**Kick-off: joint actuator for the light robot arm**

The arm team needs a one-axis robot joint actuator with its drive electronics built in. Today's joints have motors and cables outside the links, where they snag. We will build 1,500 a year. It is a premium product: size and precision come before price.

**Fit**
- Both links bolt to the same end. The fixed link takes a 70 mm round body and sixteen M3 bolts, equally spaced on a 65 mm circle.
- The moving link takes a 56 mm flange, 13 mm ahead of the fixed face, and sixteen M3 bolts on a 50 mm circle: twenty places at 18°, every fifth left empty.
- Either link can be given small clearance pockets.
- Nothing wider than 70 mm; length up to 105 mm over the connectors; mass up to 1.1 kg.
- An 11 mm cable bundle runs through on the joint's axis.

**Performance**
- 30 N m rated, 66 N m peak, 246°/s. Peak torque and top speed need not coincide.
- Payload 10 kg at 0.3 m from the axis, in any attitude.
- 30 N m continuously at 100°/s. The aluminium links can take 60 W of heat between them.
- Endless rotation; play under 1 arcminute.
- It holds the rated load with the power off, and knows its output angle at switch-on without moving.

**Electrical**
- 48 V DC, 300 W continuous. The arm's supply takes back braking energy.
- CAN, passed on to the next joint.
- The stop button must remove torque and hold the arm within 50 ms, without relying on software.

**Environment**
- Indoors, IP40 as installed, with the link's cap over the rear. No grease may reach the cables or electronics.

Processes and suppliers are open.

---

**What has to fit around an 11 mm bundle**

The payload gives the first load case: 10 kg × 9.81 × 0.3 m = 29.4 N m, so the 30 N m rating is the arm held straight out. With the joint's axis upright, the same 29.4 N m tilts the output bearing instead. The 66 N m peak is for starts and stops.

The cables set the inner diameters. I give the bundle a 13 mm bore. The tube round it is 15 mm outside, the hollow motor shaft has a 16 mm bore and 20 mm journals, and its bearings are 27 mm outside.

A small motor beside the tube would be easier to buy. Between tube and wall there is room for one about 22 mm across, with an air gap of perhaps 12 mm. Torque goes with gap diameter squared times length, so matching a 43 mm gap with a 10 mm stack takes 10 × (43/12)² = 128 mm of stack. That is longer than the whole joint may be. A 2.5 to 1 pinion would still leave 51 mm, against 10. I choose a frameless motor round the shaft: 60 mm stator, 10 mm stack, 20 poles, 0.48 N m at 5 A.

**Gearing: a narrow window for the ratio**

A planetary gear loses on bore and play. About 100 to 1 in three stages is 4.66 each, and each ring gear is 3.66 times its sun. A sun round a 20 mm shaft needs a 73 mm ring, wider than the body. Four stages would fit, but 1 arcminute at a 20 mm radius is 6 µm, less play than such gears can run with. A strain wave set does it in one stage, hollow and almost without play.

At 65% efficiency, 81 to 1 gives 0.48 × 81 × 0.65 = 25 N m, which is too little. At 121 to 1, top speed is 4,960 rpm at the rotor, where the motor's 0.096 V s/rad makes 50 V, above the supply. At 101 to 1 I get 31 N m, and 4,140 rpm needs 42 V. Peak torque needs 66 / (101 × 0.65) = 1.0 N m, or about 11 A.

I take a hat-shaped flexspline with 200 teeth in a circular spline with 202. The hat's flange is clamped and the circular spline turns, which gives 101. A cup-shaped one would be bolted at its floor, on a circle of some 30 mm, where 66 N m is 4.4 kN; on the 65 mm circle it is 2.0 kN. The hat is also open to the rear, so the motor housing's nose reaches 11.5 mm ahead of its face, inside it, with the front shaft bearing and seal.

The cam bends the flexspline by 0.2 mm. The teeth mesh 0.3 mm deep on the long axis and pass only 0.1 mm apart on the short one, so the wave generator must run central. The three pilots that centre it have 0.01 mm of play each.

**Output bearing and bolts**

Two ball bearings in the 13 mm ring would stand about 6.5 mm apart, and 29.4 N m would put 4.5 kN on each. A crossed roller bearing, with 56 rollers on 56.5 mm, has half of them loaded by the tilt; the worst carries about 29.4 / (14 × 0.02825) / 0.707 = 105 N. It comes matched with the reducer.

The link bolts pass through the joint's front pieces and clamp them. At 1.5 kN each and friction of 0.15, sixteen M3 hold 3.6 kN. Peak torque asks 2.6 kN on the 50 mm circle and 2.0 kN on the 65 mm one. The output side needs at least twelve of them, so I ask for all sixteen on each side. Four M2 hold the output plate, and ten small screws and two dowels the reducer, until then.

**Holding and stopping**

A brake on the output would need some 60 times the spring force of one on the motor shaft. On the shaft, 30 N m is at most 30/101 = 0.30 N m. Three springs of 15 N press a disc at a mean radius of 16 mm: 45 × 0.35 × 0.016 × 2 faces = 0.5 N m. A coil releases it at 24 V. Held there, it would add 7 W to the links' heat, so once the armature lies against it the controller drops it to 12 V: a quarter of the power, 1.8 W, and a current that dies sooner.

The stop line alone feeds this coil and switches the gate drivers' supply. Opening it removes both, whatever the controller does.

**The rotor between its bearings**

The shaft is 42CrMo4, since a seal runs on it and its wall is thin: 2 mm at the journals, 0.8 mm under the keyway. An M20 × 0.5 nut clamps brake hub, bearing rings and the aluminium rotor carrier against one shoulder. At 12 N m it gives about 12 / (0.15 × 0.020) = 4 kN. Settling and cold can eat into that, so a 2 mm key carries the torque and keeps the magnets' angle to the encoder.

The front bearing is held between a shoulder and a screwed retainer. The rear one floats against a wave washer: 62 N/mm × 0.8 mm = 50 N, above the reducer's 35 N thrust.

**Two angles, one board**

A single-turn sensor on the motor can't tell which of 101 turns the output is in. The centre tube is fixed to the output and runs to the rear, so it carries a second magnet ring there. The two rings face opposite sides of one circuit board, each 0.4 mm from its chip, with no encoder cables. Their carriers slide 0.5 mm either way and are locked by set screws. The tube is hardened stainless 420, because a seal lip runs on it at 3.2 m/s.

Six MOSFETs press a soft pad against the rear cover. A 2 mm pad in a 1.5 mm gap takes up the tolerances.

**Four housings, turned from bar**

One housing from motor to rear would be 59 mm deep, with the rear bearing, brake and leads out of reach. I split it into motor housing, bearing plate, brake housing and cover, joined by spigots, dowels and M2 screws. All are 6061-T6, which carries heat to the links. Castings would still need every seat machined, and 1,500 a year is too few to repay four tools. So I turn them, with the seats that must agree cut in one chucking, and mill the bays. The wall is 2.5 mm at the bays and 1 to 1.5 mm where the sections overlap, with thick bosses between for screws.

The phase leads end in a plug at 180°, the thermistor and brake leads rise at 270°, all through openings in line. A steel fork holds the motor's plug upright, and the board comes straight down on it. None of these leads twists.

**Assembly and service**

Front bearing, retainer and stator go into the motor housing; then shaft, key and rotor, bearing plate, brake hub and nut, and the brake in its housing. The greased reducer goes on from the front, then the output plate with its tube. Last come the motor's encoder carrier, the board, the output's carrier and the cover. It comes apart in reverse, and no bond has to be parted.

**Check against the brief**

- Link faces, 70 mm body, endless rotation: met by the joint, which has no stop; the cables through its bore twist and set their own limit. To turn without end, the bundle needs a slip ring; the model has none, and its place is to be agreed with the arm team. The fixed link needs two pockets for M2.5 heads that stand 2.5 mm proud.
- Length: met, 93 of 105 mm over the power sockets.
- Mass: met. The pieces add up to 985 g of the 1.1 kg, without leads and grease; the first one goes on the scales.
- Bundle: met, 13 mm bore for 11 mm of cables.
- 30 N m and 246°/s: to be tested. By calculation each is met by itself, with 31 N m and 42 V, but the torque needs at least 62% efficiency, and top speed leaves only 6 V to drive the current.
- 66 N m: the bolts allow it; the motor's torque at 11 A, where its iron may saturate, and the reducer's teeth are to be tested.
- Payload in any attitude: to be tested. By calculation the torque is enough for the payload alone, 29.4 of 31 N m, which leaves little for the link's own weight, a figure I still need from the arm team; the bearing's tilt stiffness is to be tested too.
- Continuous duty and heat: to be tested. At 2,000 rpm of the rotor (119°/s) the gear turns 96 W into 62 W; with the motor I estimate 50 W lost, and the brake's coil adds 2 W. That is 52 of the 60 W the links can take; the drive board's own losses must still be worked out and added. Full torque at top speed is for short moves only.
- Play: to be tested; I order the set at 10 arcseconds.
- Power-off hold: met, 0.5 against 0.30 N m. A 66 N m load could slip it.
- Angle at switch-on: met, by the second encoder.
- 48 V, 300 W: met at the continuous point, about 115 W. The controller caps the draw at 300 W. At 11 A the motor loses some 16 × (11/5)² = 77 W, so peak torque is there up to (300 − 77) / 1.0 = 223 rad/s of the rotor, about 125°/s, and falls off above.
- CAN: met, two sockets in line.
- Stop in 50 ms: to be tested at standstill, where I estimate 20 ms until the coil is dead. Missed from top speed with full payload, which alone takes the brake about 0.9 kg m² / 101² × 434 rad/s / 0.5 N m = 77 ms; the gear's friction shortens that, the rotor's own inertia, the coil's delay and, on the way down, the payload's weight add to it. Before release the joint needs a stronger brake and a speed limit in hardware, set for the payload but not below 100°/s, at the cost of top speed with full payload. Whether the arm can give that up is a question to its team, still unanswered. The brake alone can't cure it: from top speed, 30 ms of braking would put 0.9 × 4.3 / 0.03 = 129 N m on a gear meant for 66. From 100°/s on the way down it is still 0.9 × 1.75 / 0.03 + 29 = 82 N m, so the gear's rating for emergency stops must be checked first; the brake's torque and the speed limit follow from it. The model has neither change yet: it still has the 0.5 N m brake, without the speed limit. There is no dump resistor: if the supply can't take the braking energy, a trip at 55 V must drop the brake, and the circuit has yet to get one.
- IP40: met only with the link's cap on; the socket windows are open.
- Grease: lip seals, O-rings and sealant close each way out; to be tested.
- 1,500 a year: suits turning and milling. Price: not costed.

design.py (build123d, millimetres) builds the pieces and their assembly, and ends with product, the parts list, where each made piece names the folder of its shop programs. Its other words: bodies: what moves as one, the first standing still; joins: how the copies of a body hold; joints: a tree, each at 0 in the pose drawn; stops: copies that meet at the end of a range; couples: gears, screws, belts and cables; springs: their two ends; cables: drawn only; order: each copy with the way it comes from, and how far; show: about six seconds of the product at work; stands: false if it is held, hung or bolted down; mounted: what a wall, door or bench holds; part_of: the larger machine; yearly: how many are made in a year; spec: the ratings, loads, sizes and flows of such a product; drives: what moves each axis; tools: tool points with their payload; unit: two parts of one bought reducer or screw. Part 1 of 2:

FILE: design.py
"""Hollow-shaft strain wave joint actuator, 70 mm, with brake and servo drive.

Every piece is built about the joint's axis z, which runs from the output face to the rear.
Angles count about z from x, which points at the top screw of the black ring.
A turned outline lists its corners from front to rear as (diameter, z) or (diameter, z, chamfer).
"""
import math

from build123d import *


# ---- The stack, from the output face
BODY_D = 70
FLANGE_D = 56
BORE = 13
PLATE_T = 3.5
SPLINE_T = 4.5
RING_Z = 13
RING_W = 13
FLEX_T = 3.5
HOUSING_L = 23
SHIELD_L = 10.5  # the bearing plate
CASE_L = 11.5  # the brake housing
COVER_L = 14
LENGTH = 93  # over the power sockets
INNER_Z = PLATE_T + SPLINE_T
FLEX_Z = RING_Z + RING_W
HOUSING_Z = FLEX_Z + FLEX_T
SHIELD_Z = HOUSING_Z + HOUSING_L
CASE_Z = SHIELD_Z + SHIELD_L
COVER_Z = CASE_Z + CASE_L
OUTPUT_TURN = 25  # where the first pocket stands
FLEX_TEETH, SPLINE_TEETH = 200, 202
RATIO = SPLINE_TEETH // (SPLINE_TEETH - FLEX_TEETH)  # the flexspline stands, the circular spline turns with the motor

# ---- Edges, fits and threads
EDGE = 0.3
BREAK = 0.2
LEAD_IN = 0.5  # where a seal's lip goes on
TRUE_FIT = 0.01  # at the shaft's bearings and the reducer's pilots, which centre the wave generator in the splines
PILOT_FIT = 0.02  # at the other pilots and bearing seats
SPIGOT_FIT = 0.05  # off the spigots of the rear sections
GLUE_GAP = 0.03  # off a bonded seat
SEAM = 0.1  # a rim stays this far off, so that the screwed faces seat
PITCH = {2: 0.4, 2.5: 0.45, 3: 0.5}  # ISO metric coarse
TAP_RUN = 1.2  # drilled on past a blind thread
M2_CLEAR, M2_CBORE, M2_CSINK = 2.2, 4.3, 4.1
CAP_HEAD = {2: (3.8, 1.5), 2.5: (4.5, 2)}  # ISO 4762: head diameter, key
DOWEL_D, DOWEL_L = 2, 6  # ISO 2338
DOWEL_HOLE = DOWEL_D + 0.03  # bonded on one side: a press fit would burst the thin aluminium wall
DOWEL_DEPTH = DOWEL_L / 2 + 0.3
DOWEL_DRILL_DEPTH = DOWEL_DEPTH + 0.6
SET_SCREW_L, SET_KEY = 5, 0.9  # ISO 4026 M2


def around(count, start=0):
    return [start + k * 360 / count for k in range(count)]


def polar(radius, angle):
    return radius * math.cos(math.radians(angle)), radius * math.sin(math.radians(angle))


# ---- Output face: twenty places, every fifth a pocket
OUTPUT_PCD = 50  # the bolt circle that the next link takes
POCKET_ANGLES = around(4)
OUTPUT_ANGLES = [a for a in around(20) if a not in POCKET_ANGLES]
OUTPUT_HOLE, OUTPUT_THREAD_L = 3.4, 6  # for M3 bolts, which screw into the bearing's inner ring
POCKET_W, POCKET_DEPTH, POCKET_FLARE = 5.5, 1.5, 2
FACE_CHAMFER, BORE_CHAMFER = 0.35, 0.8
PLATE_SCREW_L = 12

# ---- Fixed face: thirty-two places; those of the lower half repeat the upper half
RING_PCD = 65  # the bolt circle that the fixed link takes
RING_HOLE, RING_CHAMFER = 3.2, 0.5
NOTCH_W, NOTCH_DEPTH = 4.8, 2.3  # a sunk screw's pocket, open toward the seal
MOUNT_ANGLES = around(16, 11.25)  # for M3 bolts, which screw into the motor housing
SUNK_ANGLES = around(8, 22.5)  # M2 into the motor housing
UNIT_ANGLES = around(2)  # M2 that hold the reducer together
PROUD_ANGLES = around(2, 135)  # M2.5 with their heads on the face
SPARE_ANGLES = around(2, 45)
PIN_ANGLES = around(2, 90)  # dowels, deep in two open holes
SUNK_SCREW_L, PROUD_SCREW_L, LONG_SCREW_L, SHORT_SCREW_L, STUB_SCREW_L = 20, 25, 14, 8, 6

# ---- Reducer: size 17 hat set on its crossed roller bearing
SEAL_BORE, SEAL_W = 61, 2.5
SEAL_Z = RING_Z + NOTCH_DEPTH
ROLLERS, ROLLER_D, ROLLER_PCD, ROLLER_Z = 56, 3, 56.5, 21.5
INNER_BORE, INNER_RELIEF, INNER_L = 44.5, (48.5, 8), 16.5
RING_BORE = 2 * ROLLER_PCD - FLANGE_D
TEETH_D, TEETH_Z, TEETH_W, TOOTH_H, TOOTH_TIP, TOOTH_ROOT = 43.2, 5, 6, 0.35, 0.3, 0.75  # the flexspline's tips when it is round; a tooth's widths are shares of the pitch
WAVE = 0.2  # the cam bends the flexspline so far out on its long axis, and in on its short one: the teeth mesh 0.3 deep there, and pass 0.1 apart here
SPLINE_TIP_D = TEETH_D - WAVE
FLEX_BORE, FLEX_WALL, FLEX_PILOT, REGISTER_L = 41.8, 0.3, 55, 1.2  # the flange takes the housing's spigot, and its register centres the bearing's outer ring
PLATE_PILOT, PLATE_PILOT_L, SPLINE_PILOT = 45, 1, 45.5
CAM_Z, CAM_W, CAM_D, CAM_BORE = 5.5, 6, 30.3, 19
CAM_FLANGE_D, CAM_FLANGE_T, CAM_PILOT, CAM_PILOT_L = 32, 1, 29, 2.5  # its collar goes over the shaft's flange
CAM_PCD, CAM_CBORE_DEPTH = 24.5, 2.2
CAM_ANGLES = around(6)
FLEX_BALLS, FLEX_BALL_D, FLEX_RING_T = 21, 3.2, 1.4
FLEX_SECTION = (FLEX_BORE - CAM_D) / 2
CORD, CORD_DEPTH, CORD_GROOVE = 1, 0.8, 1.5  # O-rings
SPIGOT_O_RING, FACE_O_RING = (57, CORD), (58.5, 0.7)

# ---- Ball bearings and lip seals as (bore, outside, width)
SHAFT_BEARING = (20, 27, 4)  # 6704-2RS
TUBE_BEARING = (17, 23, 4)  # 6703-2RS
SHAFT_SEAL = (22, 28, 4)
TUBE_SEAL = (15, 21, 3)
LIP_GRIP, SEAL_GRIP = 0.6, 0.2  # a free seal is this much smaller than its shaft, and this much larger than its bore
LIP_AHEAD = 0.7  # the lip stands this share of the width ahead of the seal's back
WAVE_OD, WAVE_ID, WAVE_T, WAVE_H = 26.7, 23, 0.4, 1  # three waves, 1.8 high when free: 62 N/mm and 50 N, over the gear's rated thrust of 35 N

# ---- Frameless motor 60 x 10
STATOR_D, STATOR_BORE, STACK, YOKE_T = 60, 43, 10, 2.5
SLOTS, TOOTH_W, TIP_T, SLOT_MOUTH = 18, 4, 1, 1.2
COIL_W, COIL_RISE, COIL_R, LEAD_RING_T = 7.6, 3, (22.8, 27.2), 1.5
POLES, AIR_GAP, MAGNET_T, MAGNET_GAP = 20, 0.6, 2, 0.8
ROTOR_BORE, ROTOR_L = 33, 12

# ---- Output plate
TUBE_D, TUBE_Z, TUBE_L = TUBE_SEAL[0], 1, 90
PLATE_HUB_D, PLATE_L = 18, 10
PLATE_OUT = [(FLANGE_D, 0), (FLANGE_D, PLATE_T, BREAK), (PLATE_PILOT - PILOT_FIT, PLATE_T), (PLATE_PILOT - PILOT_FIT, PLATE_T + PLATE_PILOT_L, EDGE),
             (PLATE_HUB_D, PLATE_T + PLATE_PILOT_L), (PLATE_HUB_D, PLATE_L, EDGE)]
PLATE_IN = [(BORE, 0, BORE_CHAMFER), (BORE, TUBE_Z), (TUBE_D, TUBE_Z), (TUBE_D, PLATE_L, EDGE)]

# ---- Centre tube, hardened and ground for the tube seal's lip
TUBE_OUT = [(TUBE_D - GLUE_GAP, 0, EDGE), (TUBE_D - GLUE_GAP, TUBE_L, LEAD_IN)]
TUBE_IN = [(BORE, 0), (BORE, TUBE_L, BREAK)]
TUBE_END = TUBE_Z + TUBE_L

# ---- Motor housing, from its front face
NOSE_D, NOSE_L, SPIGOT_L = 35, 11.5, 2.5
SEAL_SEAT, FRONT_SEAT, SHOULDER_D = -7.2, -6, 25
WALL_D, WALL_Z, COIL_ROOM_D, STATOR_SEAT = 48, 3, 58.4, 8
STATOR_FIT = STATOR_D + 0.04
SHIELD_PCD, SHIELD_THREAD_L, PIN_PCD, TIP_ROOM = 64, 5, 65, 1.5
FRONT_THREADS = [(3, 7, MOUNT_ANGLES), (2, 7, SUNK_ANGLES), (2.5, 9.5, PROUD_ANGLES + SPARE_ANGLES)]  # size, depth, places
HOUSING_OUT = [(NOSE_D, -NOSE_L, 0.5), (NOSE_D, -SPIGOT_L), (FLEX_PILOT - TRUE_FIT, -SPIGOT_L, EDGE), (FLEX_PILOT - TRUE_FIT, 0),
               (BODY_D, 0, EDGE), (BODY_D, HOUSING_L, EDGE)]
HOUSING_IN = [(SHAFT_SEAL[1], -NOSE_L, 0.4), (SHAFT_SEAL[1], SEAL_SEAT), (SHOULDER_D, SEAL_SEAT), (SHOULDER_D, FRONT_SEAT),
              (SHAFT_BEARING[1], FRONT_SEAT), (SHAFT_BEARING[1], 0, EDGE), (WALL_D, 0), (WALL_D + 2 * WALL_Z, WALL_Z), (COIL_ROOM_D, WALL_Z),
              (COIL_ROOM_D, STATOR_SEAT), (STATOR_FIT, STATOR_SEAT), (STATOR_FIT, HOUSING_L, 0.4)]
O_RING_GROOVE = (sum(SPIGOT_O_RING) - CORD_GROOVE, sum(SPIGOT_O_RING) + CORD_GROOVE)  # in the face, round the spigot
FRONT_BEARING_Z = HOUSING_Z + FRONT_SEAT
STATOR_Z = HOUSING_Z + STATOR_SEAT
ROTOR_Z = STATOR_Z - (ROTOR_L - STACK) / 2

# ---- Bearing retainer: it clamps the front bearing's outer ring against its shoulder
RETAINER_D, RETAINER_T, RETAINER_GAP, RETAINER_PCD, RETAINER_THREAD_L = 36, 2, 0.2, 31, 4.5
RETAINER_ANGLES = around(4, 45)
RETAINER_Z = FRONT_BEARING_Z + SHAFT_BEARING[2]
RETAINER_SPIGOT_L = HOUSING_Z + RETAINER_GAP - RETAINER_Z
RETAINER_L = RETAINER_SPIGOT_L + RETAINER_T
RETAINER_OUT = [(SHAFT_BEARING[1] - SPIGOT_FIT, 0, BREAK), (SHAFT_BEARING[1] - SPIGOT_FIT, RETAINER_SPIGOT_L), (RETAINER_D, RETAINER_SPIGOT_L, BREAK), (RETAINER_D, RETAINER_L, BREAK)]
RETAINER_IN = [(SHOULDER_D, 0), (SHOULDER_D, RETAINER_L, EDGE)]

# ---- The three rear sections: a turned room, widened to a thin wall between four bosses
ROOM_D, BAY_R, BAY_W, BAY_SPAN = 56, 29, 7, (-22.5, 22.5)
BAY_ANGLES = around(4)
STEP_L, BOSS_PCD = 1.5, 62
CASE_SCREW_ANGLES, PIN_ANGLE, COVER_SCREW_ANGLES = around(4, 35), 45, around(4, 55)
SHIELD_SCREW_ANGLES, COVER_PIN_ANGLE = COVER_SCREW_ANGLES, PIN_ANGLE + 90
WAY_SPAN = (-13, 13)  # the ways through the walls lie in line, so the leads run straight to the rear
PHASE_ANGLE, THIN_LEAD_ANGLE = 180, 270  # the bays of the motor's leads, and of the thermistor's and the brake's

# ---- Bearing plate
SHIELD_SPIGOT_D, SHIELD_SPIGOT_L, SHIELD_LIP_D, REAR_SEAT, WEB_T = STATOR_FIT - 0.03, 2, 58, 1, 2
SHIELD_HUB_D, SHIELD_HUB_Z, SHIELD_BORE, SHIELD_STEP_D = 31, 7, 24.4, 67
WAVE_SEAT = REAR_SEAT + SHAFT_BEARING[2] + WAVE_H
FLOATING_SEAT = SHAFT_BEARING[1] + TRUE_FIT  # the wave washer pushes the outer ring along it
SHIELD_FACE = SHIELD_L - STEP_L
SHIELD_GRIP = 4  # under its screws' heads
SHIELD_WAY_R, SHIELD_WAY_W, CASE_THREAD_L = 25.8, 6, 5.7
SHIELD_BAY_ANGLES = [a for a in BAY_ANGLES if a != PHASE_ANGLE]
SHIELD_OUT = [(SHIELD_SPIGOT_D, -SHIELD_SPIGOT_L, EDGE), (SHIELD_SPIGOT_D, 0), (BODY_D, 0, EDGE), (BODY_D, SHIELD_L - SEAM, EDGE)]
SHIELD_IN = [(SHIELD_LIP_D, -SHIELD_SPIGOT_L), (SHIELD_LIP_D, REAR_SEAT), (FLOATING_SEAT, REAR_SEAT, EDGE), (FLOATING_SEAT, WAVE_SEAT),
             (SHIELD_BORE, WAVE_SEAT), (SHIELD_BORE, SHIELD_HUB_Z), (ROOM_D, SHIELD_HUB_Z), (ROOM_D, SHIELD_FACE), (SHIELD_STEP_D, SHIELD_FACE),
             (SHIELD_STEP_D, SHIELD_L - SEAM, EDGE)]
REAR_BEARING_Z = SHIELD_Z + REAR_SEAT

# ---- Brake, from the back of its coil body forward
BRAKE_D, BRAKE_BORE, BRAKE_PILOT, BRAKE_PCD = 46, 25, 33, 41
BRAKE_BODY_T, BRAKE_GAP, ARMATURE_T, DISC_T, END_PLATE_T = 6.75, 0.15, 1.6, 1.8, 1.2
BRAKE_COIL = (31, 37, 5.4)  # inside, outside, depth
DISC_D, RUB_D, SLEEVE_D = 36.5, 28, 3.4
SLEEVE_ANGLES, BRAKE_ANGLES, SPRING_ANGLES = around(3), around(3, 60), around(3, 90)
SPRING_D, SPRING_WIRE, SPRING_DEPTH = 2.8, 0.5, 5.5  # 7 long when free, 15 N each
HUB_D, HUB_L, HUB_TEETH, HUB_TIP_D, HUB_TOOTH_W, HUB_SPLINE = 23.4, 8, 16, 26, 2, (2.8, 4)
HUB_NOSE_D, HUB_NOSE_L = 22.2, 1.5  # it bears on the inner ring alone, inside the wave washer
BRAKE_LEAD_ANGLE = 282

# ---- Brake housing
CASE_WALL_T, CASE_STEP_D, CASE_GRIP = 3, 68, 9.5
CASE_FACE = CASE_L + STEP_L
CASE_FLOOR = CASE_L - CASE_WALL_T
CASE_WAY_R, CASE_WAY_W, COVER_THREAD_L = 27.5, 7, 5
POST_R, POST_ANGLES, POST_L, POST_AF, POST_STUD = 24.5, around(4, 45), 5, 4, 3  # the board's standoffs
SET_ANGLES, KEY_WAY_W = (0, 90), 6  # the encoder carriers' set screws, and the notches in the rim for their key
CASE_OUT = [(SHIELD_STEP_D - SPIGOT_FIT, -STEP_L, EDGE), (SHIELD_STEP_D - SPIGOT_FIT, 0), (BODY_D, 0, EDGE), (BODY_D, CASE_L, EDGE),
            (CASE_STEP_D - SPIGOT_FIT, CASE_L), (CASE_STEP_D - SPIGOT_FIT, CASE_FACE, EDGE)]
CASE_IN = [(ROOM_D, -STEP_L), (ROOM_D, CASE_FLOOR), (BRAKE_PILOT, CASE_FLOOR, EDGE), (BRAKE_PILOT, CASE_L), (ROOM_D, CASE_L), (ROOM_D, CASE_FACE)]
BRAKE_Z = CASE_Z + CASE_FLOOR - BRAKE_BODY_T
ARMATURE_Z = BRAKE_Z - BRAKE_GAP - ARMATURE_T
DISC_Z = ARMATURE_Z - DISC_T
END_PLATE_Z = DISC_Z - END_PLATE_T
HUB_Z = REAR_BEARING_Z + SHAFT_BEARING[2]

# ---- Drive board and what stands on it, as (x, y) on the board
BOARD_Z = COVER_Z + POST_L
BOARD_T, BOARD_BORE, BOARD_GAP, BOARD_SCREW_L = 1.6, 16, 0.75, 4
BOARD_TOP = BOARD_Z + BOARD_T
COVER_BAY_SPAN = (BAY_SPAN[0], 35)
POWER_PLACES, CAN_PLACES = [(22.8, -8.5), (22.8, -2.2)], [(23, 4.2), (23, 9)]
AUX_PLACE, BATTERY_PLACE, DEBUG_PLACE = (8.5, 23.5), (3, 23.5), (-8, 23.5)
MOTOR_PLACE = (-CASE_WAY_R, 0)
GATE_R, GATE_W, GATE_SPAN = 31, 10, (0, 10)  # a notch in the rim: the thin leads come up through it, and are plugged in from the rear
SIDE_R, THERMISTOR_ANGLE, BRAKE_ANGLE = 28.2, 254, 298  # their sockets lie on either side, and look toward it
XT30 = (10.2, 5.2, LENGTH - BOARD_TOP, 5)  # long, wide, high, pitch
MR30 = (11.6, 5.2, 6, 3.5)
BULLET_HOLE, PICO_HOLE, PIN_L = 1.8, 0.5, BOARD_T + 0.6
PICO_PITCH, PICO_W, SH_PITCH, SH_W, SOCKET_H, SOCKET_WALL = 1.25, 3.2, 1, 2.9, 4.2, 0.5  # Molex PicoBlade and JST SH
PICO_LEG, PLUG_RISE = 2.3, 2  # a lying PicoBlade's legs stand so far behind its middle
FET_W, FET_H, FET_X, BRIDGE_PITCH, FET_PITCH = 3.3, 1.1, -21.5, 9, 4.2
FET_PLACES = [(FET_X, k * BRIDGE_PITCH + side * FET_PITCH / 2) for k in (-1, 0, 1) for side in (1, -1)]  # high and low side of each phase
PAD_W, PAD_L, PAD_T, PAD_R, PAD_GAP = 4, 26, 2, 1, 1.5  # squeezed 0.5; standoff, board, MOSFET and cover stray by 0.4 in all

# ---- The motor's plug stands in a window of the bearing plate, held by a fork in its waist; the board comes straight down on it
MOTOR_PLUG_L, PLUG_WAIST, PLUG_PLAY = 14, 0.6, 0.1  # with its sheath
PLUG_WINDOW = (*MOTOR_PLACE, MR30[1] + 1, MR30[0] + 1.6)
FORK_T, FORK_EYE, FORK_BRIDGE, FORK_PCD = 1, 4.4, 1.8, 60
FORK_ANGLES = [PHASE_ANGLE - 19, PHASE_ANGLE + 19]
FORK_Z = SHIELD_Z + SHIELD_FACE
FORK_SLOT, FORK_THROAT = MR30[0] - 2 * (PLUG_WAIST - PLUG_PLAY), MOTOR_PLACE[0] + MR30[1] / 2 - PLUG_WAIST + PLUG_PLAY
MOTOR_PLUG_Z = BOARD_Z - MR30[2] - MOTOR_PLUG_L

# ---- Encoders: an iC-MU on each side of the board, each over a ring of 32 and 31 pole pairs on tracks of 26.1 and 18.9 mm
# Each carrier slides on its seat, is set to the gap with a gauge, and is locked by two set screws; so it also comes off again.
MAGNET_RING, MAGNET_RING_T, CHIP_R, CHIP_H, READ_GAP, SETTING = (16, 29), 1, 11.25, 0.9, 0.4, 0.5
MOTOR_RING_Z = BOARD_Z - CHIP_H - READ_GAP - MAGNET_RING_T
OUTPUT_RING_Z = BOARD_TOP + CHIP_H + READ_GAP
DISH_D, DISH_T, LIP_H, RING_SEAT_D = 30.5, 3.4, 0.5, MAGNET_RING[1] + GLUE_GAP
TAIL_D, DISH_HUB_D, DISH_SEAT = 19, 22, 6.7  # the motor's carrier
DISH_Z = MOTOR_RING_Z - DISH_SEAT
DISH_SCREW = DISH_SEAT - DISH_T / 2
DISH_OUT = [(DISH_HUB_D, 0, EDGE), (DISH_HUB_D, DISH_SEAT - DISH_T), (DISH_D, DISH_SEAT - DISH_T, BREAK), (DISH_D, DISH_SEAT + LIP_H, BREAK)]
DISH_IN = [(TAIL_D, 0, EDGE), (TAIL_D, DISH_SEAT), (RING_SEAT_D, DISH_SEAT), (RING_SEAT_D, DISH_SEAT + LIP_H, BREAK)]
SLEEVE_Z = OUTPUT_RING_Z + MAGNET_RING_T  # the output's carrier; the crossed rollers locate the output, so it slides in its bearing
SLEEVE_L, SLEEVE_SEAT_D, SLEEVE_SCREW = TUBE_END - SLEEVE_Z, TUBE_BEARING[0] - PILOT_FIT, DISH_T / 2
SLEEVE_OUT = [(DISH_D, -LIP_H, BREAK), (DISH_D, DISH_T, BREAK), (SLEEVE_SEAT_D, DISH_T), (SLEEVE_SEAT_D, SLEEVE_L, EDGE)]
SLEEVE_IN = [(RING_SEAT_D, -LIP_H, BREAK), (RING_SEAT_D, 0), (TUBE_D, 0, EDGE), (TUBE_D, SLEEVE_L)]
SLEEVE_TURN = 135  # its set screws stand where no socket is in the key's way
TUBE_BEARING_Z = SLEEVE_Z + DISH_T + SETTING

# ---- Rotor nut, M20 x 0.5: it clamps hub, inner rings and carrier against the shaft's shoulder
NUT_D, NUT_L, NUT_PITCH, NUT_SLOT_W, NUT_SLOT_DEPTH = HUB_D, 4, 0.5, 3, 1.2
NUT_SLOT_ANGLES = around(4, 45)  # for a pin socket, 12 N m
NUT_Z = HUB_Z + HUB_L
NUT_OUT = [(NUT_D, 0, EDGE), (NUT_D, NUT_L, EDGE)]
NUT_IN = [(SHAFT_BEARING[0], 0, SEAM), (SHAFT_BEARING[0], NUT_L, SEAM)]

# ---- Rotor shaft, from its flange
SHAFT_Z = CAM_Z + CAM_W + CAM_FLANGE_T
SHAFT_D, SHAFT_BORE, SHAFT_L = SHAFT_BEARING[0], 16, MOTOR_RING_Z - SETTING - SHAFT_Z
JOURNAL_D, SHAFT_FLANGE_D = SHAFT_D - TRUE_FIT, CAM_PILOT - TRUE_FIT
SHAFT_FLANGE_T, SHAFT_ROOT, MOUTH_DEPTH = 5, 0.6, 3.5
SHAFT_SHOULDER = FRONT_BEARING_Z - SHAFT_Z
ABUTMENT_D, LIP_RAMP = SHAFT_SEAL[0] - LIP_GRIP, 0.8  # the shoulder is flat out to the free lip's bore; from there a cone leads the lip onto its land
RELIEF_D, RELIEF_W = 19.2, 1.1
THREAD_Z, TAIL_Z = NUT_Z - SHAFT_Z - NUT_PITCH, NUT_Z + NUT_L - SHAFT_Z
FLAT_R, FLAT_Z = TAIL_D / 2, HUB_Z - SHAFT_Z - EDGE  # the flat that drives the brake's hub
SHAFT_OUT = [(SHAFT_FLANGE_D, 0, EDGE), (SHAFT_FLANGE_D, SHAFT_FLANGE_T, EDGE), (SHAFT_SEAL[0], SHAFT_FLANGE_T, SHAFT_ROOT), (SHAFT_SEAL[0], SHAFT_SHOULDER - LIP_RAMP),
             (ABUTMENT_D, SHAFT_SHOULDER), (JOURNAL_D, SHAFT_SHOULDER), (JOURNAL_D, TAIL_Z - LEAD_IN), (TAIL_D - PILOT_FIT, TAIL_Z), (TAIL_D - PILOT_FIT, SHAFT_L, EDGE)]
SHAFT_IN = [(TUBE_SEAL[1], 0, EDGE), (TUBE_SEAL[1], MOUTH_DEPTH), (SHAFT_BORE, MOUTH_DEPTH, EDGE), (SHAFT_BORE, SHAFT_L, EDGE)]
SHAFT_RELIEF = (RELIEF_D, THREAD_Z - RELIEF_W, RELIEF_W)  # floor diameter, front wall, width
SHAFT_SEAL_Z, TUBE_SEAL_Z = HOUSING_Z + SEAL_SEAT, SHAFT_Z + MOUTH_DEPTH
SHAFT_LIP = SHAFT_SEAL_Z - LIP_AHEAD * SHAFT_SEAL[2] - SHAFT_Z  # where the lip runs on the shaft's hardened land

# ---- Rotor carrier, which also spaces the two bearings
CARRIER_Z = FRONT_BEARING_Z + SHAFT_BEARING[2]
CARRIER_L = REAR_BEARING_Z - CARRIER_Z
CARRIER_SEAT = ROTOR_Z - CARRIER_Z
NECK_D, COLLAR_D, COLLAR_T, LAND_W = 24, 35, 1.5, 3
CARRIER_OUT = [(NECK_D, 0, BREAK), (NECK_D, CARRIER_SEAT - COLLAR_T), (COLLAR_D, CARRIER_SEAT - COLLAR_T, EDGE), (COLLAR_D, CARRIER_SEAT, BREAK),
               (ROTOR_BORE - GLUE_GAP, CARRIER_SEAT), (ROTOR_BORE - GLUE_GAP, CARRIER_SEAT + ROTOR_L, 0.4), (NECK_D, CARRIER_SEAT + ROTOR_L), (NECK_D, CARRIER_L, BREAK)]
CARRIER_IN = [(JOURNAL_D + PILOT_FIT, 0, EDGE), (JOURNAL_D + PILOT_FIT, CARRIER_L, EDGE)]
WAIST = (NECK_D + 1, CARRIER_SEAT + LAND_W, ROTOR_L - 2 * LAND_W)

# ---- Rotor key, DIN 6885 A, and its keyways: the carrier drives the shaft through it, and the magnets keep their angle to the encoder
KEY_W, KEY_H, KEY_L, KEY_PLAY = 2, 2, 8, 0.04  # tight in the shaft; the carrier slides over it
KEY_SHAFT_DEPTH, KEY_HUB_DEPTH = 1.2, 1
KEY_FLOOR, KEY_ROOF = SHAFT_D / 2 - KEY_SHAFT_DEPTH, SHAFT_D / 2 + KEY_HUB_DEPTH
KEY_Z = SHIELD_Z - KEY_L / 2  # at the motor housing's mouth, in line with the flat

# ---- Rear cover
BOSS_D, BOSS_H, BOSS_BORE, COVER_CBORE_DEPTH = 32, 3.5, 21, 2.2  # the boss stands 1 proud of the turning tube
COVER_FLOOR = BOARD_TOP + FET_H + PAD_GAP - COVER_Z  # the MOSFETs' pad bears here; the board's tallest part, 2 high, stays 0.6 off
COVER_SEAT_D, COVER_SEAT = TUBE_BEARING[1] + PILOT_FIT, TUBE_BEARING_Z + TUBE_BEARING[2] - COVER_Z
RECESS_D, RECESS_FLOOR = DISH_D + 1, TUBE_BEARING_Z - COVER_Z  # for the output's encoder carrier
SIDE_FLOOR = COVER_FLOOR + 1.5  # over the two lying sockets
BRACKET_PCD, BRACKET_ANGLES = 27.5, around(4, 45)  # M2, for a cable bracket; its screws go 4 in
WELL_R, WELL_W, WELL_DEPTH, WELL_SPAN, WELL_ANGLES = 23.5, 13, 2.5, (-20, 20), (0, 90)  # the face is sunk round the sockets, for a finger
WINDOW_R = 2
WINDOWS = [[(22.8, -5.35, 12, 13.3), (23, 4.5, 8.5, 15)], [(5.75, 23.5, 11, 8.5)], [(*DEBUG_PLACE, 6, 8)]]  # each of rectangles (x, y, long, wide)
COVER_OUT = [(BODY_D, SEAM, EDGE), (BODY_D, COVER_L, 0.5), (BOSS_D, COVER_L), (BOSS_D, COVER_L + BOSS_H, EDGE)]
COVER_IN = [(CASE_STEP_D, SEAM, EDGE), (CASE_STEP_D, STEP_L), (ROOM_D, STEP_L), (ROOM_D, COVER_FLOOR), (RECESS_D, COVER_FLOOR, EDGE), (RECESS_D, RECESS_FLOOR),
            (COVER_SEAT_D, RECESS_FLOOR, EDGE), (COVER_SEAT_D, COVER_SEAT), (BOSS_BORE, COVER_SEAT), (BOSS_BORE, COVER_L + BOSS_H, EDGE)]

UP = (Align.CENTER, Align.CENTER, Align.MIN)
DOWN = (Align.CENTER, Align.CENTER, Align.MAX)
FLIP = Rot(180, 0, 0)


# ---- Sketches and features that several pieces share
def corners(outside, inside):
    """The closed outline as (radius, z), with its chamfers."""
    loop, points = outside + inside[::-1], []
    for k, (d, z, *cut) in enumerate(loop):
        for near in (loop[k - 1], loop[(k + 1) % len(loop)]) if cut else ():
            run = math.hypot((near[0] - d) / 2, near[1] - z)
            points.append((d / 2 + (near[0] - d) / 2 * cut[0] / run, z + (near[1] - z) * cut[0] / run))
        if not cut:
            points.append((d / 2, z))
    return points


def section(outside, inside):
    """Half the section of a turned piece."""
    with BuildSketch(Plane.XZ) as sketch:
        with BuildLine():
            Polyline(*corners(outside, inside), close=True)
        make_face()
    return sketch.sketch


def band(d0, d1, z, width, edge=0):
    """Half the section of a plain ring or a groove."""
    cut = (edge,) if edge else ()
    return section([(d1, z, *cut), (d1, z + width, *cut)], [(d0, z, *cut), (d0, z + width, *cut)])


def arc_slots(radius, width, span, angles, z=0):
    with BuildSketch(Plane.XY.offset(z)) as sketch:
        for angle in angles:
            SlotArc(Edge.make_circle(radius, start_angle=span[0], end_angle=span[1]), width, rotation=angle)
    return sketch.sketch


def rear(pcd, angles, z):
    """Places on a face that looks to the rear."""
    return [Location((*polar(pcd / 2, a), z)) for a in angles]


def front(pcd, angles, z):
    """Places on a face that looks to the front."""
    return [place * FLIP for place in rear(pcd, angles, z)]


def radial(radius, angles, z):
    """Places on a round face, looking outward."""
    return [Rot(0, 0, a) * Pos(radius, 0, z) * Rot(0, 90, 0) for a in angles]


def spokes(width, angles, z):
    """Straight notches that run outward from the axis."""
    with BuildSketch(Plane.XY.offset(z)) as sketch:
        with Locations([Rot(0, 0, a) for a in angles]):
            Rectangle(BODY_D, width, align=(Align.MIN, Align.CENTER))
    return sketch.sketch


def windows(rectangles):
    with BuildSketch() as sketch:
        for x, y, long, wide in rectangles:
            with Locations((x, y)):
                RectangleRounded(long, wide, WINDOW_R)
    return sketch.sketch


def dowel_hole():
    """Reamed, with room for chips under it; it points to -z."""
    with BuildPart() as hole:
        Cone(DOWEL_HOLE / 2, DOWEL_HOLE / 2 + BREAK, BREAK, align=DOWN)
        Cylinder(DOWEL_HOLE / 2, DOWEL_DEPTH, align=DOWN)
        Cylinder(DOWEL_D / 2 - SEAM, DOWEL_DRILL_DEPTH, align=DOWN)
    return hole.part


# ---- Made pieces
def plate_face():
    """The output face, with its four pockets."""
    with BuildSketch() as sketch:
        Circle(FLANGE_D / 2)
        with PolarLocations(OUTPUT_PCD / 2 + POCKET_W / 2, len(POCKET_ANGLES)):
            SlotCenterToCenter(POCKET_W, POCKET_W, mode=Mode.SUBTRACT)
        fillet([v for v in sketch.vertices() if math.hypot(v.X, v.Y) > FLANGE_D / 2 - SEAM], POCKET_FLARE)
    return sketch.sketch


def make_output_plate():
    with BuildPart() as plate:
        extrude(plate_face(), amount=POCKET_DEPTH)
        chamfer(plate.edges().group_by(Axis.Z)[0], FACE_CHAMFER)
        revolve(section([(FLANGE_D, POCKET_DEPTH), *PLATE_OUT[1:]], [(TUBE_D, POCKET_DEPTH), PLATE_IN[-1]]), Axis.Z)
        with Locations(FLIP):
            CounterSinkHole(BORE / 2, BORE / 2 + BORE_CHAMFER, PLATE_L, 90)
        with Locations((0, 0, PLATE_L)):
            Hole(TUBE_D / 2, PLATE_L - TUBE_Z)
        with Locations(front(OUTPUT_PCD, OUTPUT_ANGLES, 0)):
            CounterSinkHole(OUTPUT_HOLE / 2, OUTPUT_HOLE / 2 + BREAK, PLATE_L, 90)
        with Locations(front(OUTPUT_PCD, POCKET_ANGLES, POCKET_DEPTH)):
            CounterSinkHole(M2_CLEAR / 2, M2_CSINK / 2, PLATE_L, 90)
    return plate.part


def make_centre_tube():
    with BuildPart() as tube:
        revolve(section(TUBE_OUT, TUBE_IN), Axis.Z)
    return tube.part


def make_motor_housing():
    with BuildPart() as housing:
        revolve(section(HOUSING_OUT, HOUSING_IN), Axis.Z)
        revolve(band(*O_RING_GROOVE, 0, CORD_DEPTH), Axis.Z, mode=Mode.SUBTRACT)
        threads = [(size, depth, front(RING_PCD, angles, 0)) for size, depth, angles in FRONT_THREADS]
        threads += [(2, SHIELD_THREAD_L, rear(SHIELD_PCD, SHIELD_SCREW_ANGLES, HOUSING_L)), (2, RETAINER_THREAD_L, rear(RETAINER_PCD, RETAINER_ANGLES, 0))]
        for size, depth, places in threads:
            with Locations(places):
                CounterSinkHole(size / 2, size / 2 + SEAM, depth, 90)
                Hole((size - PITCH[size]) / 2, depth + TAP_RUN)
        with Locations(front(RING_PCD, UNIT_ANGLES, 0)):  # room for the tips of the reducer's own screws
            CounterSinkHole(M2_CLEAR / 2, M2_CLEAR / 2 + SEAM, TIP_ROOM, 90)
        with Locations(front(RING_PCD, PIN_ANGLES, 0) + rear(PIN_PCD, [PIN_ANGLE], HOUSING_L)):
            add(dowel_hole(), mode=Mode.SUBTRACT)
    return housing.part


def make_bearing_retainer():
    with BuildPart() as retainer:
        revolve(section(RETAINER_OUT, RETAINER_IN), Axis.Z)
        with Locations(rear(RETAINER_PCD, RETAINER_ANGLES, RETAINER_L)):
            CounterSinkHole(M2_CLEAR / 2, M2_CLEAR / 2 + SEAM, RETAINER_T, 90)
    return retainer.part


def make_rotor_shaft():
    with BuildPart() as shaft:
        revolve(section(SHAFT_OUT, SHAFT_IN), Axis.Z)
        revolve(band(SHAFT_RELIEF[0], SHAFT_FLANGE_D, *SHAFT_RELIEF[1:]), Axis.Z, mode=Mode.SUBTRACT)
        with Locations(front(CAM_PCD, CAM_ANGLES, 0)):
            CounterSinkHole(1, 1 + SEAM, SHAFT_FLANGE_T, 90)
        with Locations((FLAT_R, 0, FLAT_Z)):
            Box(SHAFT_D, SHAFT_D, SHAFT_L, align=(Align.MIN, Align.CENTER, Align.MIN), mode=Mode.SUBTRACT)
        with BuildSketch(Plane.YZ.offset(KEY_FLOOR)):
            with Locations((0, KEY_Z - SHAFT_Z)):
                SlotOverall(KEY_L, KEY_W, rotation=90)
        extrude(amount=KEY_H, mode=Mode.SUBTRACT)
    return shaft.part


def make_rotor_nut():
    with BuildPart() as nut:
        revolve(section(NUT_OUT, NUT_IN), Axis.Z)
        extrude(spokes(NUT_SLOT_W, NUT_SLOT_ANGLES, NUT_L), amount=-NUT_SLOT_DEPTH, mode=Mode.SUBTRACT)
    return nut.part


def make_rotor_carrier():
    with BuildPart() as carrier:
        revolve(section(CARRIER_OUT, CARRIER_IN), Axis.Z)
        revolve(band(WAIST[0], COLLAR_D, *WAIST[1:]), Axis.Z, mode=Mode.SUBTRACT)
        Box(KEY_ROOF, KEY_W + KEY_PLAY, CARRIER_L, align=(Align.MIN, Align.CENTER, Align.MIN), mode=Mode.SUBTRACT)
    return carrier.part


def make_bearing_plate():
    floor = REAR_SEAT + WEB_T
    with BuildPart() as plate:
        revolve(section(SHIELD_OUT, SHIELD_IN), Axis.Z)
        revolve(band(SHIELD_HUB_D, ROOM_D, floor, SHIELD_L), Axis.Z, mode=Mode.SUBTRACT)
        extrude(arc_slots(BAY_R, BAY_W, BAY_SPAN, SHIELD_BAY_ANGLES, floor), amount=SHIELD_L, mode=Mode.SUBTRACT)
        extrude(arc_slots(SHIELD_WAY_R, SHIELD_WAY_W, WAY_SPAN, SHIELD_BAY_ANGLES), amount=floor, mode=Mode.SUBTRACT)
        extrude(windows([PLUG_WINDOW]), amount=SHIELD_L, both=True, mode=Mode.SUBTRACT)
        with Locations(rear(SHIELD_PCD, SHIELD_SCREW_ANGLES, SHIELD_L)):
            CounterBoreHole(M2_CLEAR / 2, M2_CBORE / 2, SHIELD_L - SHIELD_GRIP, SHIELD_L)
        with Locations(rear(BOSS_PCD, CASE_SCREW_ANGLES, SHIELD_FACE) + rear(FORK_PCD, FORK_ANGLES, SHIELD_FACE)):
            CounterSinkHole(1, 1 + SEAM, CASE_THREAD_L, 90)
            Hole((2 - PITCH[2]) / 2, CASE_THREAD_L + TAP_RUN)
        with Locations(front(PIN_PCD, [PIN_ANGLE], 0) + rear(BOSS_PCD, [PIN_ANGLE], SHIELD_FACE)):
            add(dowel_hole(), mode=Mode.SUBTRACT)
    return plate.part


def fork_outline():
    """Two arms with an eye each, and the bridge between them; the slot opens outward."""
    x, y = polar(FORK_PCD / 2, FORK_ANGLES[0])
    tip, back = x - FORK_EYE / 2, FORK_THROAT + FORK_BRIDGE
    with BuildSketch() as sketch:
        with Locations(((tip + back) / 2, 0)):
            RectangleRounded(back - tip, 2 * y + FORK_EYE, FORK_EYE / 2)
        with Locations((FORK_THROAT, 0)):
            Rectangle(BODY_D, FORK_SLOT, align=(Align.MAX, Align.CENTER), mode=Mode.SUBTRACT)
        chamfer([v for v in sketch.vertices().group_by(Axis.X)[0] if abs(v.Y) < FORK_SLOT / 2 + SEAM], LEAD_IN)
    return sketch.sketch


def make_plug_fork():
    with BuildPart() as fork:
        extrude(fork_outline(), amount=FORK_T)
        with Locations(rear(FORK_PCD, FORK_ANGLES, FORK_T)):
            Hole(M2_CLEAR / 2)
    return fork.part


def make_brake_housing():
    with BuildPart() as case:
        revolve(section(CASE_OUT, CASE_IN), Axis.Z)
        extrude(arc_slots(BAY_R, BAY_W, BAY_SPAN, BAY_ANGLES, CASE_FLOOR), amount=-CASE_FACE, mode=Mode.SUBTRACT)
        extrude(arc_slots(CASE_WAY_R, CASE_WAY_W, WAY_SPAN, BAY_ANGLES, CASE_FLOOR), amount=CASE_FACE, mode=Mode.SUBTRACT)
        extrude(spokes(KEY_WAY_W, SET_ANGLES, CASE_L), amount=STEP_L, mode=Mode.SUBTRACT)
        with Locations(rear(BOSS_PCD, CASE_SCREW_ANGLES, CASE_FACE)):
            CounterBoreHole(M2_CLEAR / 2, M2_CBORE / 2, CASE_FACE + STEP_L - CASE_GRIP, CASE_FACE + STEP_L)
        with Locations(rear(BOSS_PCD, COVER_SCREW_ANGLES, CASE_FACE)):
            CounterSinkHole(1, 1 + SEAM, COVER_THREAD_L, 90)
            Hole((2 - PITCH[2]) / 2, COVER_THREAD_L + TAP_RUN)
        with Locations(rear(2 * POST_R, POST_ANGLES, CASE_L)):
            CounterSinkHole(1, 1 + BREAK, CASE_WALL_T, 90)
        with Locations(rear(BRAKE_PCD, BRAKE_ANGLES, CASE_L)):
            CounterSinkHole(M2_CLEAR / 2, M2_CSINK / 2, CASE_WALL_T, 90)
        with Locations(front(BOSS_PCD, [PIN_ANGLE], -STEP_L) + rear(BOSS_PCD, [COVER_PIN_ANGLE], CASE_FACE)):
            add(dowel_hole(), mode=Mode.SUBTRACT)
    return case.part


def make_rear_cover():
    with BuildPart() as cover:
        revolve(section(COVER_OUT, COVER_IN), Axis.Z)
        extrude(arc_slots(BAY_R, BAY_W, COVER_BAY_SPAN, BAY_ANGLES), amount=COVER_FLOOR, mode=Mode.SUBTRACT)
        extrude(arc_slots(BAY_R, BAY_W, COVER_BAY_SPAN, [THIN_LEAD_ANGLE]), amount=SIDE_FLOOR, mode=Mode.SUBTRACT)
        extrude(arc_slots(WELL_R, WELL_W, WELL_SPAN, WELL_ANGLES, COVER_L), amount=-WELL_DEPTH, mode=Mode.SUBTRACT)
        extrude(windows(sum(WINDOWS, [])), amount=COVER_L, mode=Mode.SUBTRACT)
        with Locations(rear(BOSS_PCD, COVER_SCREW_ANGLES, COVER_L)):
            CounterBoreHole(M2_CLEAR / 2, M2_CBORE / 2, COVER_CBORE_DEPTH, COVER_L)
        with Locations(rear(BRACKET_PCD, BRACKET_ANGLES, COVER_L + BOSS_H)):
            CounterSinkHole(1, 1 + SEAM, COVER_L, 90)
        with Locations(front(BOSS_PCD, [COVER_PIN_ANGLE], STEP_L)):
            add(dowel_hole(), mode=Mode.SUBTRACT)
    return cover.part


def make_motor_encoder_carrier():
    with BuildPart() as dish:
        revolve(section(DISH_OUT, DISH_IN), Axis.Z)
        with Locations(radial(DISH_D / 2, SET_ANGLES, DISH_SCREW)):
            Hole(1, DISH_D / 2)
    return dish.part


def make_output_encoder_carrier():
    with BuildPart() as sleeve:
        revolve(section(SLEEVE_OUT, SLEEVE_IN), Axis.Z)
        with Locations(radial(DISH_D / 2, SET_ANGLES, SLEEVE_SCREW)):
            Hole(1, DISH_D / 2)
    return sleeve.part


def board_outline():
    """The board follows the cover's room and its four bays."""
    with BuildSketch() as sketch:
        Circle(ROOM_D / 2 - BOARD_GAP)
        add(arc_slots(BAY_R, BAY_W - 2 * BOARD_GAP, COVER_BAY_SPAN, BAY_ANGLES))
        fillet([v for v in sketch.vertices() if abs(math.hypot(v.X, v.Y) - ROOM_D / 2 + BOARD_GAP) < SEAM], 1)
        add(arc_slots(GATE_R, GATE_W, GATE_SPAN, [THIN_LEAD_ANGLE]), mode=Mode.SUBTRACT)
        fillet(sketch.vertices().sort_by(Axis.Y)[:2], 1)
        Circle(BOARD_BORE / 2, mode=Mode.SUBTRACT)
    return sketch.sketch


def make_drive_board():
    with BuildPart() as board:
        extrude(board_outline(), amount=BOARD_T)
        with Locations(rear(2 * POST_R, POST_ANGLES, BOARD_T)):
            Hole(M2_CLEAR / 2)
        for places, pitch, poles, hole in ((POWER_PLACES, XT30[3], 2, BULLET_HOLE), (CAN_PLACES, PICO_PITCH, 3, PICO_HOLE)):
            with Locations(places), GridLocations(pitch, 0, poles, 1):
                Hole(hole / 2)
        with Locations(MOTOR_PLACE), GridLocations(0, MR30[3], 1, 3):
            Hole(BULLET_HOLE / 2)
        with Locations(Rot(0, 0, BRAKE_ANGLE) * Pos(SIDE_R, PICO_LEG)), GridLocations(PICO_PITCH, 0, 2, 1):
            Hole(PICO_HOLE / 2)
    return board.part


def make_thermal_pad():
    with BuildPart() as pad:
        with BuildSketch():
            RectangleRounded(PAD_W, PAD_L, PAD_R)
        extrude(amount=PAD_T)
    return pad.part


# ---- The reducer, bought as one matched unit
def race(z):
    """The square track of the crossed rollers."""
    with BuildSketch(Plane.XZ) as sketch:
        with Locations((ROLLER_PCD / 2, z)):
            Rectangle(ROLLER_D + PILOT_FIT, ROLLER_D + PILOT_FIT, rotation=45)
    return sketch.sketch


def make_bearing_outer_ring():
    seat, cord = SEAL_Z + SEAL_W - RING_Z, FACE_O_RING[1]
    with BuildPart() as ring:
        revolve(section([(BODY_D, 0, RING_CHAMFER), (BODY_D, RING_W, BREAK)],
                        [(SEAL_BORE, 0, SEAM), (SEAL_BORE, seat), (RING_BORE, seat), (RING_BORE, RING_W, SEAM)]), Axis.Z)
        revolve(race(ROLLER_Z - RING_Z), Axis.Z, mode=Mode.SUBTRACT)
        revolve(band(sum(FACE_O_RING) - CORD_GROOVE * cord, sum(FACE_O_RING) + CORD_GROOVE * cord, RING_W - CORD_DEPTH * cord, cord), Axis.Z, mode=Mode.SUBTRACT)
        with Locations(front(RING_PCD, MOUNT_ANGLES + PROUD_ANGLES + SPARE_ANGLES + PIN_ANGLES, 0)):
            CounterSinkHole(RING_HOLE / 2, RING_HOLE / 2 + SEAM, RING_W, 90)
        with Locations(front(RING_PCD, SUNK_ANGLES + UNIT_ANGLES, 0)):
            Hole(M2_CLEAR / 2, RING_W)
        with BuildSketch():
            with Locations([Rot(0, 0, a) * Pos(BODY_D / 2 - RING_CHAMFER - SPIGOT_FIT, 0) for a in SUNK_ANGLES + UNIT_ANGLES]):
                SlotOverall(2 * NOTCH_W, NOTCH_W, align=(Align.MAX, Align.CENTER))
        extrude(amount=NOTCH_DEPTH, mode=Mode.SUBTRACT)
    return ring.part


def make_bearing_inner_ring():
    pilot = TEETH_Z + TEETH_W + BREAK - INNER_Z
    with BuildPart() as ring:
        revolve(section([(FLANGE_D, 0, BREAK), (FLANGE_D, INNER_L)],
                        [(SPLINE_PILOT, 0), (SPLINE_PILOT, pilot), (INNER_BORE, pilot), (INNER_BORE, INNER_RELIEF[1]), INNER_RELIEF, (INNER_RELIEF[0], INNER_L, EDGE)]), Axis.Z)
        revolve(race(ROLLER_Z - INNER_Z), Axis.Z, mode=Mode.SUBTRACT)
        for size, angles in ((3, OUTPUT_ANGLES), (2, POCKET_ANGLES)):
            with Locations(front(OUTPUT_PCD, angles, 0)):
                Hole(size / 2, OUTPUT_THREAD_L)
                Hole((size - PITCH[size]) / 2, OUTPUT_THREAD_L + TAP_RUN)
    return ring.part


def make_crossed_rollers():
    with BuildPart() as rollers:
        revolve(band(ROLLER_PCD - EDGE, ROLLER_PCD + EDGE, -0.5, 1), Axis.Z)  # their spacer
        with Locations([Rot(0, 0, a) * Pos(ROLLER_PCD / 2, 0) * Rot(0, 45 if k % 2 else -45, 0) for k, a in enumerate(around(ROLLERS))]):
            Cylinder(ROLLER_D / 2, ROLLER_D - BREAK)
    return rollers.part


def teeth(count, root, tip, wave=0, turn=0):
    """A disc with fine teeth, one on the angle `turn`; root and tip are (diameter, share of the pitch). A wave bends it oval, and moves each tooth along the rim."""
    def corner(middle, d, share):
        out, along = polar(wave, 2 * middle)
        return polar(d / 2 + out, middle + share * 180 / count - math.degrees(along / TEETH_D))

    with BuildSketch() as sketch:
        with BuildLine():
            Polyline(*[corner(a, d, side * share) for a in around(count, turn) for (d, share), side in ((root, -1), (tip, -1), (tip, 1), (root, 1))], close=True)
        make_face()
    return sketch.sketch


def oval(d, z=0, wave=WAVE):
    """A circle as the cam bends it."""
    with BuildSketch(Plane.XY.offset(z)) as sketch:
        if wave:
            Ellipse(d / 2 + wave, d / 2 - wave)
        else:
            Circle(d / 2)
    return sketch.sketch


def make_circular_spline():
    long = TEETH_Z + TEETH_W - PLATE_T
    with BuildPart() as spline:
        revolve(section([(FLANGE_D, 0, BREAK), (FLANGE_D, SPLINE_T, BREAK), (SPLINE_PILOT, SPLINE_T), (SPLINE_PILOT, long, BREAK)],
                        [(PLATE_PILOT, 0, BREAK), (PLATE_PILOT, PLATE_PILOT_L + BREAK), (FLEX_BORE, PLATE_PILOT_L + BREAK), (FLEX_BORE, long)]), Axis.Z)
        for hole, angles in ((OUTPUT_HOLE, OUTPUT_ANGLES), (M2_CLEAR, POCKET_ANGLES)):
            with Locations(front(OUTPUT_PCD, angles, 0)):
                CounterSinkHole(hole / 2, hole / 2 + SEAM, SPLINE_T, 90)
        gaps = teeth(SPLINE_TEETH, (SPLINE_TIP_D, 1 - TOOTH_TIP), (SPLINE_TIP_D + 2 * TOOTH_H, 1 - TOOTH_ROOT), turn=-OUTPUT_TURN)
        extrude(gaps, amount=long, mode=Mode.SUBTRACT)
    return spline.part

def make_flexspline():
    """As it sits on the wave generator: oval under its teeth, and round again at the diaphragm."""
    rim, skin, knee = TEETH_Z - FLEX_Z, FLEX_BORE + 2 * FLEX_WALL, -1
    with BuildPart() as hat:
        loft([oval(skin, rim + TEETH_W), oval(skin, knee, 0)])
        with BuildSketch(Plane.XY.offset(rim)):
            add(teeth(FLEX_TEETH, (TEETH_D - 2 * TOOTH_H, TOOTH_ROOT), (TEETH_D, TOOTH_TIP), WAVE))
        extrude(amount=TEETH_W)
        extrude(oval(FLEX_BORE, rim), amount=TEETH_W, mode=Mode.SUBTRACT)
        loft([oval(FLEX_BORE, rim + TEETH_W), oval(FLEX_BORE, knee, 0)], mode=Mode.SUBTRACT)
        revolve(section([(skin, knee), (skin, BREAK, 0.6), (FLEX_PILOT, BREAK), (FLEX_PILOT, -REGISTER_L), (RING_BORE - TRUE_FIT, -REGISTER_L, BREAK), (RING_BORE - TRUE_FIT, 0),
                         (BODY_D, 0, BREAK), (BODY_D, FLEX_T, BREAK)],
                        [(FLEX_BORE, knee), (FLEX_BORE, BREAK + FLEX_WALL, 0.8), (FLEX_PILOT, BREAK + FLEX_WALL, EDGE), (FLEX_PILOT, FLEX_T, BREAK)]), Axis.Z)
        for hole, angles in ((RING_HOLE, MOUNT_ANGLES + PROUD_ANGLES + SPARE_ANGLES), (M2_CLEAR, SUNK_ANGLES), (2, UNIT_ANGLES), (DOWEL_HOLE, PIN_ANGLES)):
            with Locations(front(RING_PCD, angles, 0)):
                Hole(hole / 2, FLEX_T)
    return hat.part


def make_wave_generator_cam():
    face = CAM_W + CAM_FLANGE_T
    with BuildPart() as cam:
        extrude(oval(CAM_D), amount=CAM_W)
        revolve(section([(CAM_FLANGE_D, CAM_W), (CAM_FLANGE_D, face + CAM_PILOT_L, BREAK)], [(CAM_BORE, CAM_W), (CAM_BORE, face), (CAM_PILOT, face), (CAM_PILOT, face + CAM_PILOT_L, EDGE)]), Axis.Z)
        Hole(CAM_BORE / 2)
        with Locations(front(CAM_PCD, CAM_ANGLES, 0)):
            CounterBoreHole(M2_CLEAR / 2, 2, CAM_CBORE_DEPTH, face)
    return cam.part


def flexible_ring(bore):
    """A ring of the flexible bearing, bent oval."""
    with BuildPart() as ring:
        extrude(oval(bore + 2 * FLEX_RING_T), amount=CAM_W)
        extrude(oval(bore), amount=CAM_W, mode=Mode.SUBTRACT)
        with BuildSketch(Plane.XY.offset(CAM_W / 2)):  # the balls' track
            add(oval(CAM_D + FLEX_SECTION + FLEX_BALL_D))
            add(oval(CAM_D + FLEX_SECTION - FLEX_BALL_D), mode=Mode.SUBTRACT)
        extrude(amount=0.9, both=True, mode=Mode.SUBTRACT)
    return ring.part


def make_flexible_bearing_inner_ring():
    return flexible_ring(CAM_D)


def make_flexible_bearing_outer_ring():
    return flexible_ring(FLEX_BORE - 2 * FLEX_RING_T)


def make_flexible_bearing_balls():
    a, b = ((CAM_D + FLEX_SECTION) / 2 + wave for wave in (WAVE, -WAVE))
    with BuildPart() as balls:
        revolve(band(a + b - 1.2, a + b + 1.2, CAM_W / 2 + 0.6, 1.8), Axis.Z)  # cage
        with Locations([(polar(a, turn)[0], polar(b, turn)[1], CAM_W / 2) for turn in around(FLEX_BALLS)]):
            Sphere(FLEX_BALL_D / 2)
    return balls.part


# ---- Seals, bearings, rings
def lip_seal(bore, outside, width, grip=SEAL_GRIP):
    """Its open side looks to -z, toward the grease; the lip is drawn a little into the shaft."""
    room = outside - bore
    with BuildPart() as seal:
        revolve(section([(outside + grip, -width, BREAK), (outside + grip, 0, BREAK)],
                        [(bore + 0.75 * room, -width), (bore + 0.75 * room, -0.3 * width), (bore + 0.4 * room, -0.3 * width), (bore + 0.35 * room, -0.9 * width),
                         (bore + 0.15 * room, -0.9 * width), (bore - LIP_GRIP, -LIP_AHEAD * width), (bore + 0.15 * room, -0.3 * width), (bore + 0.1 * room, 0)]), Axis.Z)
    return seal.part


def make_output_seal():
    return lip_seal(FLANGE_D, SEAL_BORE, SEAL_W, 0)


def make_shaft_seal():
    return lip_seal(*SHAFT_SEAL)


def make_tube_seal():
    return lip_seal(*TUBE_SEAL)


def o_ring(bore, cord):
    with BuildPart() as ring:
        Torus((bore + cord) / 2, cord / 2)
    return ring.part


def make_spigot_o_ring():
    return o_ring(*SPIGOT_O_RING)


def make_face_o_ring():
    return o_ring(*FACE_O_RING)


BALL_D, BALL_LAND = 1.6, 1.2


def ball_ring(bore, outside, width, outer):
    mid = (bore + outside) / 2
    with BuildPart() as ring:
        revolve(band(*((mid + BALL_LAND, outside) if outer else (bore, mid - BALL_LAND)), 0, width, 0.15), Axis.Z)
        with Locations((0, 0, width / 2)):
            Torus(mid / 2, BALL_D / 2 + PILOT_FIT, mode=Mode.SUBTRACT)
        for z in (BREAK, width - BREAK - EDGE) if outer else ():  # the two seals
            revolve(band(mid - BALL_LAND + BREAK, mid + BALL_LAND, z, EDGE), Axis.Z)
    return ring.part


def ball_set(bore, outside, width):
    mid = (bore + outside) / 2
    with BuildPart() as balls:
        revolve(band(mid - 0.6, mid + 0.6, width / 2 + EDGE, 0.9), Axis.Z)  # cage
        with Locations((0, 0, width / 2)), PolarLocations(mid / 2, 16):
            Sphere(BALL_D / 2)
    return balls.part


def make_shaft_bearing_outer_ring():
    return ball_ring(*SHAFT_BEARING, True)


def make_shaft_bearing_inner_ring():
    return ball_ring(*SHAFT_BEARING, False)


def make_shaft_bearing_balls():
    return ball_set(*SHAFT_BEARING)


def make_tube_bearing_outer_ring():
    return ball_ring(*TUBE_BEARING, True)


def make_tube_bearing_inner_ring():
    return ball_ring(*TUBE_BEARING, False)


def make_tube_bearing_balls():
    return ball_set(*TUBE_BEARING)


def make_wave_washer():
    wave = (WAVE_H - WAVE_T) / 2
    rims = [Edge.make_spline([(*polar(d / 2, a), wave + polar(wave, 3 * a)[0]) for a in around(36)], periodic=True) for d in (WAVE_ID, WAVE_OD)]
    with BuildPart() as washer:
        extrude(Face.make_surface_from_curves(*rims), amount=WAVE_T, dir=(0, 0, 1))
    return washer.part


# ---- The motor, bought as stator and rotor
def make_stator_core():
    with BuildPart() as core:
        with BuildSketch():
            Circle(STATOR_D / 2 - YOKE_T + SEAM)
            Circle(STATOR_BORE / 2 + TIP_T - SEAM, mode=Mode.SUBTRACT)
            with PolarLocations(STATOR_D / 2 - YOKE_T - 2.5, SLOTS):
                Rectangle(7, TOOTH_W, mode=Mode.INTERSECT)
        extrude(amount=STACK)
        revolve(band(STATOR_D - 2 * YOKE_T, STATOR_D, 0, STACK), Axis.Z)
        revolve(band(STATOR_BORE, STATOR_BORE + 2 * TIP_T, 0, STACK), Axis.Z)
        with PolarLocations(STATOR_BORE / 2, SLOTS, 180 / SLOTS):
            Box(3 * TIP_T, SLOT_MOUTH, STACK, align=UP, mode=Mode.SUBTRACT)
    return core.part


def make_stator_windings():
    with BuildPart() as windings:
        with BuildSketch(*[Plane.YZ.rotated((0, 0, a)).offset(COIL_R[0]) for a in around(SLOTS)]):
            with Locations((0, STACK / 2)):
                RectangleRounded(COIL_W, STACK + 2 * COIL_RISE, COIL_RISE)
                Rectangle(TOOTH_W, STACK, mode=Mode.SUBTRACT)
        extrude(amount=COIL_R[1] - COIL_R[0])
        revolve(band(2 * COIL_R[0] + 1, 2 * COIL_R[1] - SEAM, STACK + COIL_RISE - EDGE, LEAD_RING_T + EDGE), Axis.Z)  # star point, leads and thermistor
    return windings.part


YOKE_D = STATOR_BORE - 2 * AIR_GAP - 2 * MAGNET_T


def make_rotor_yoke():
    with BuildPart() as yoke:
        revolve(band(ROTOR_BORE, YOKE_D, 0, ROTOR_L, BREAK), Axis.Z)
    return yoke.part


def make_rotor_magnets():
    with BuildPart() as magnets:
        revolve(band(YOKE_D, YOKE_D + 2 * MAGNET_T, 0, ROTOR_L), Axis.Z)
        with PolarLocations(YOKE_D / 2 + MAGNET_T + EDGE, POLES):  # between the poles, down to their glue bed
            Box(2 * MAGNET_T, MAGNET_GAP, ROTOR_L, align=UP, mode=Mode.SUBTRACT)
    return magnets.part
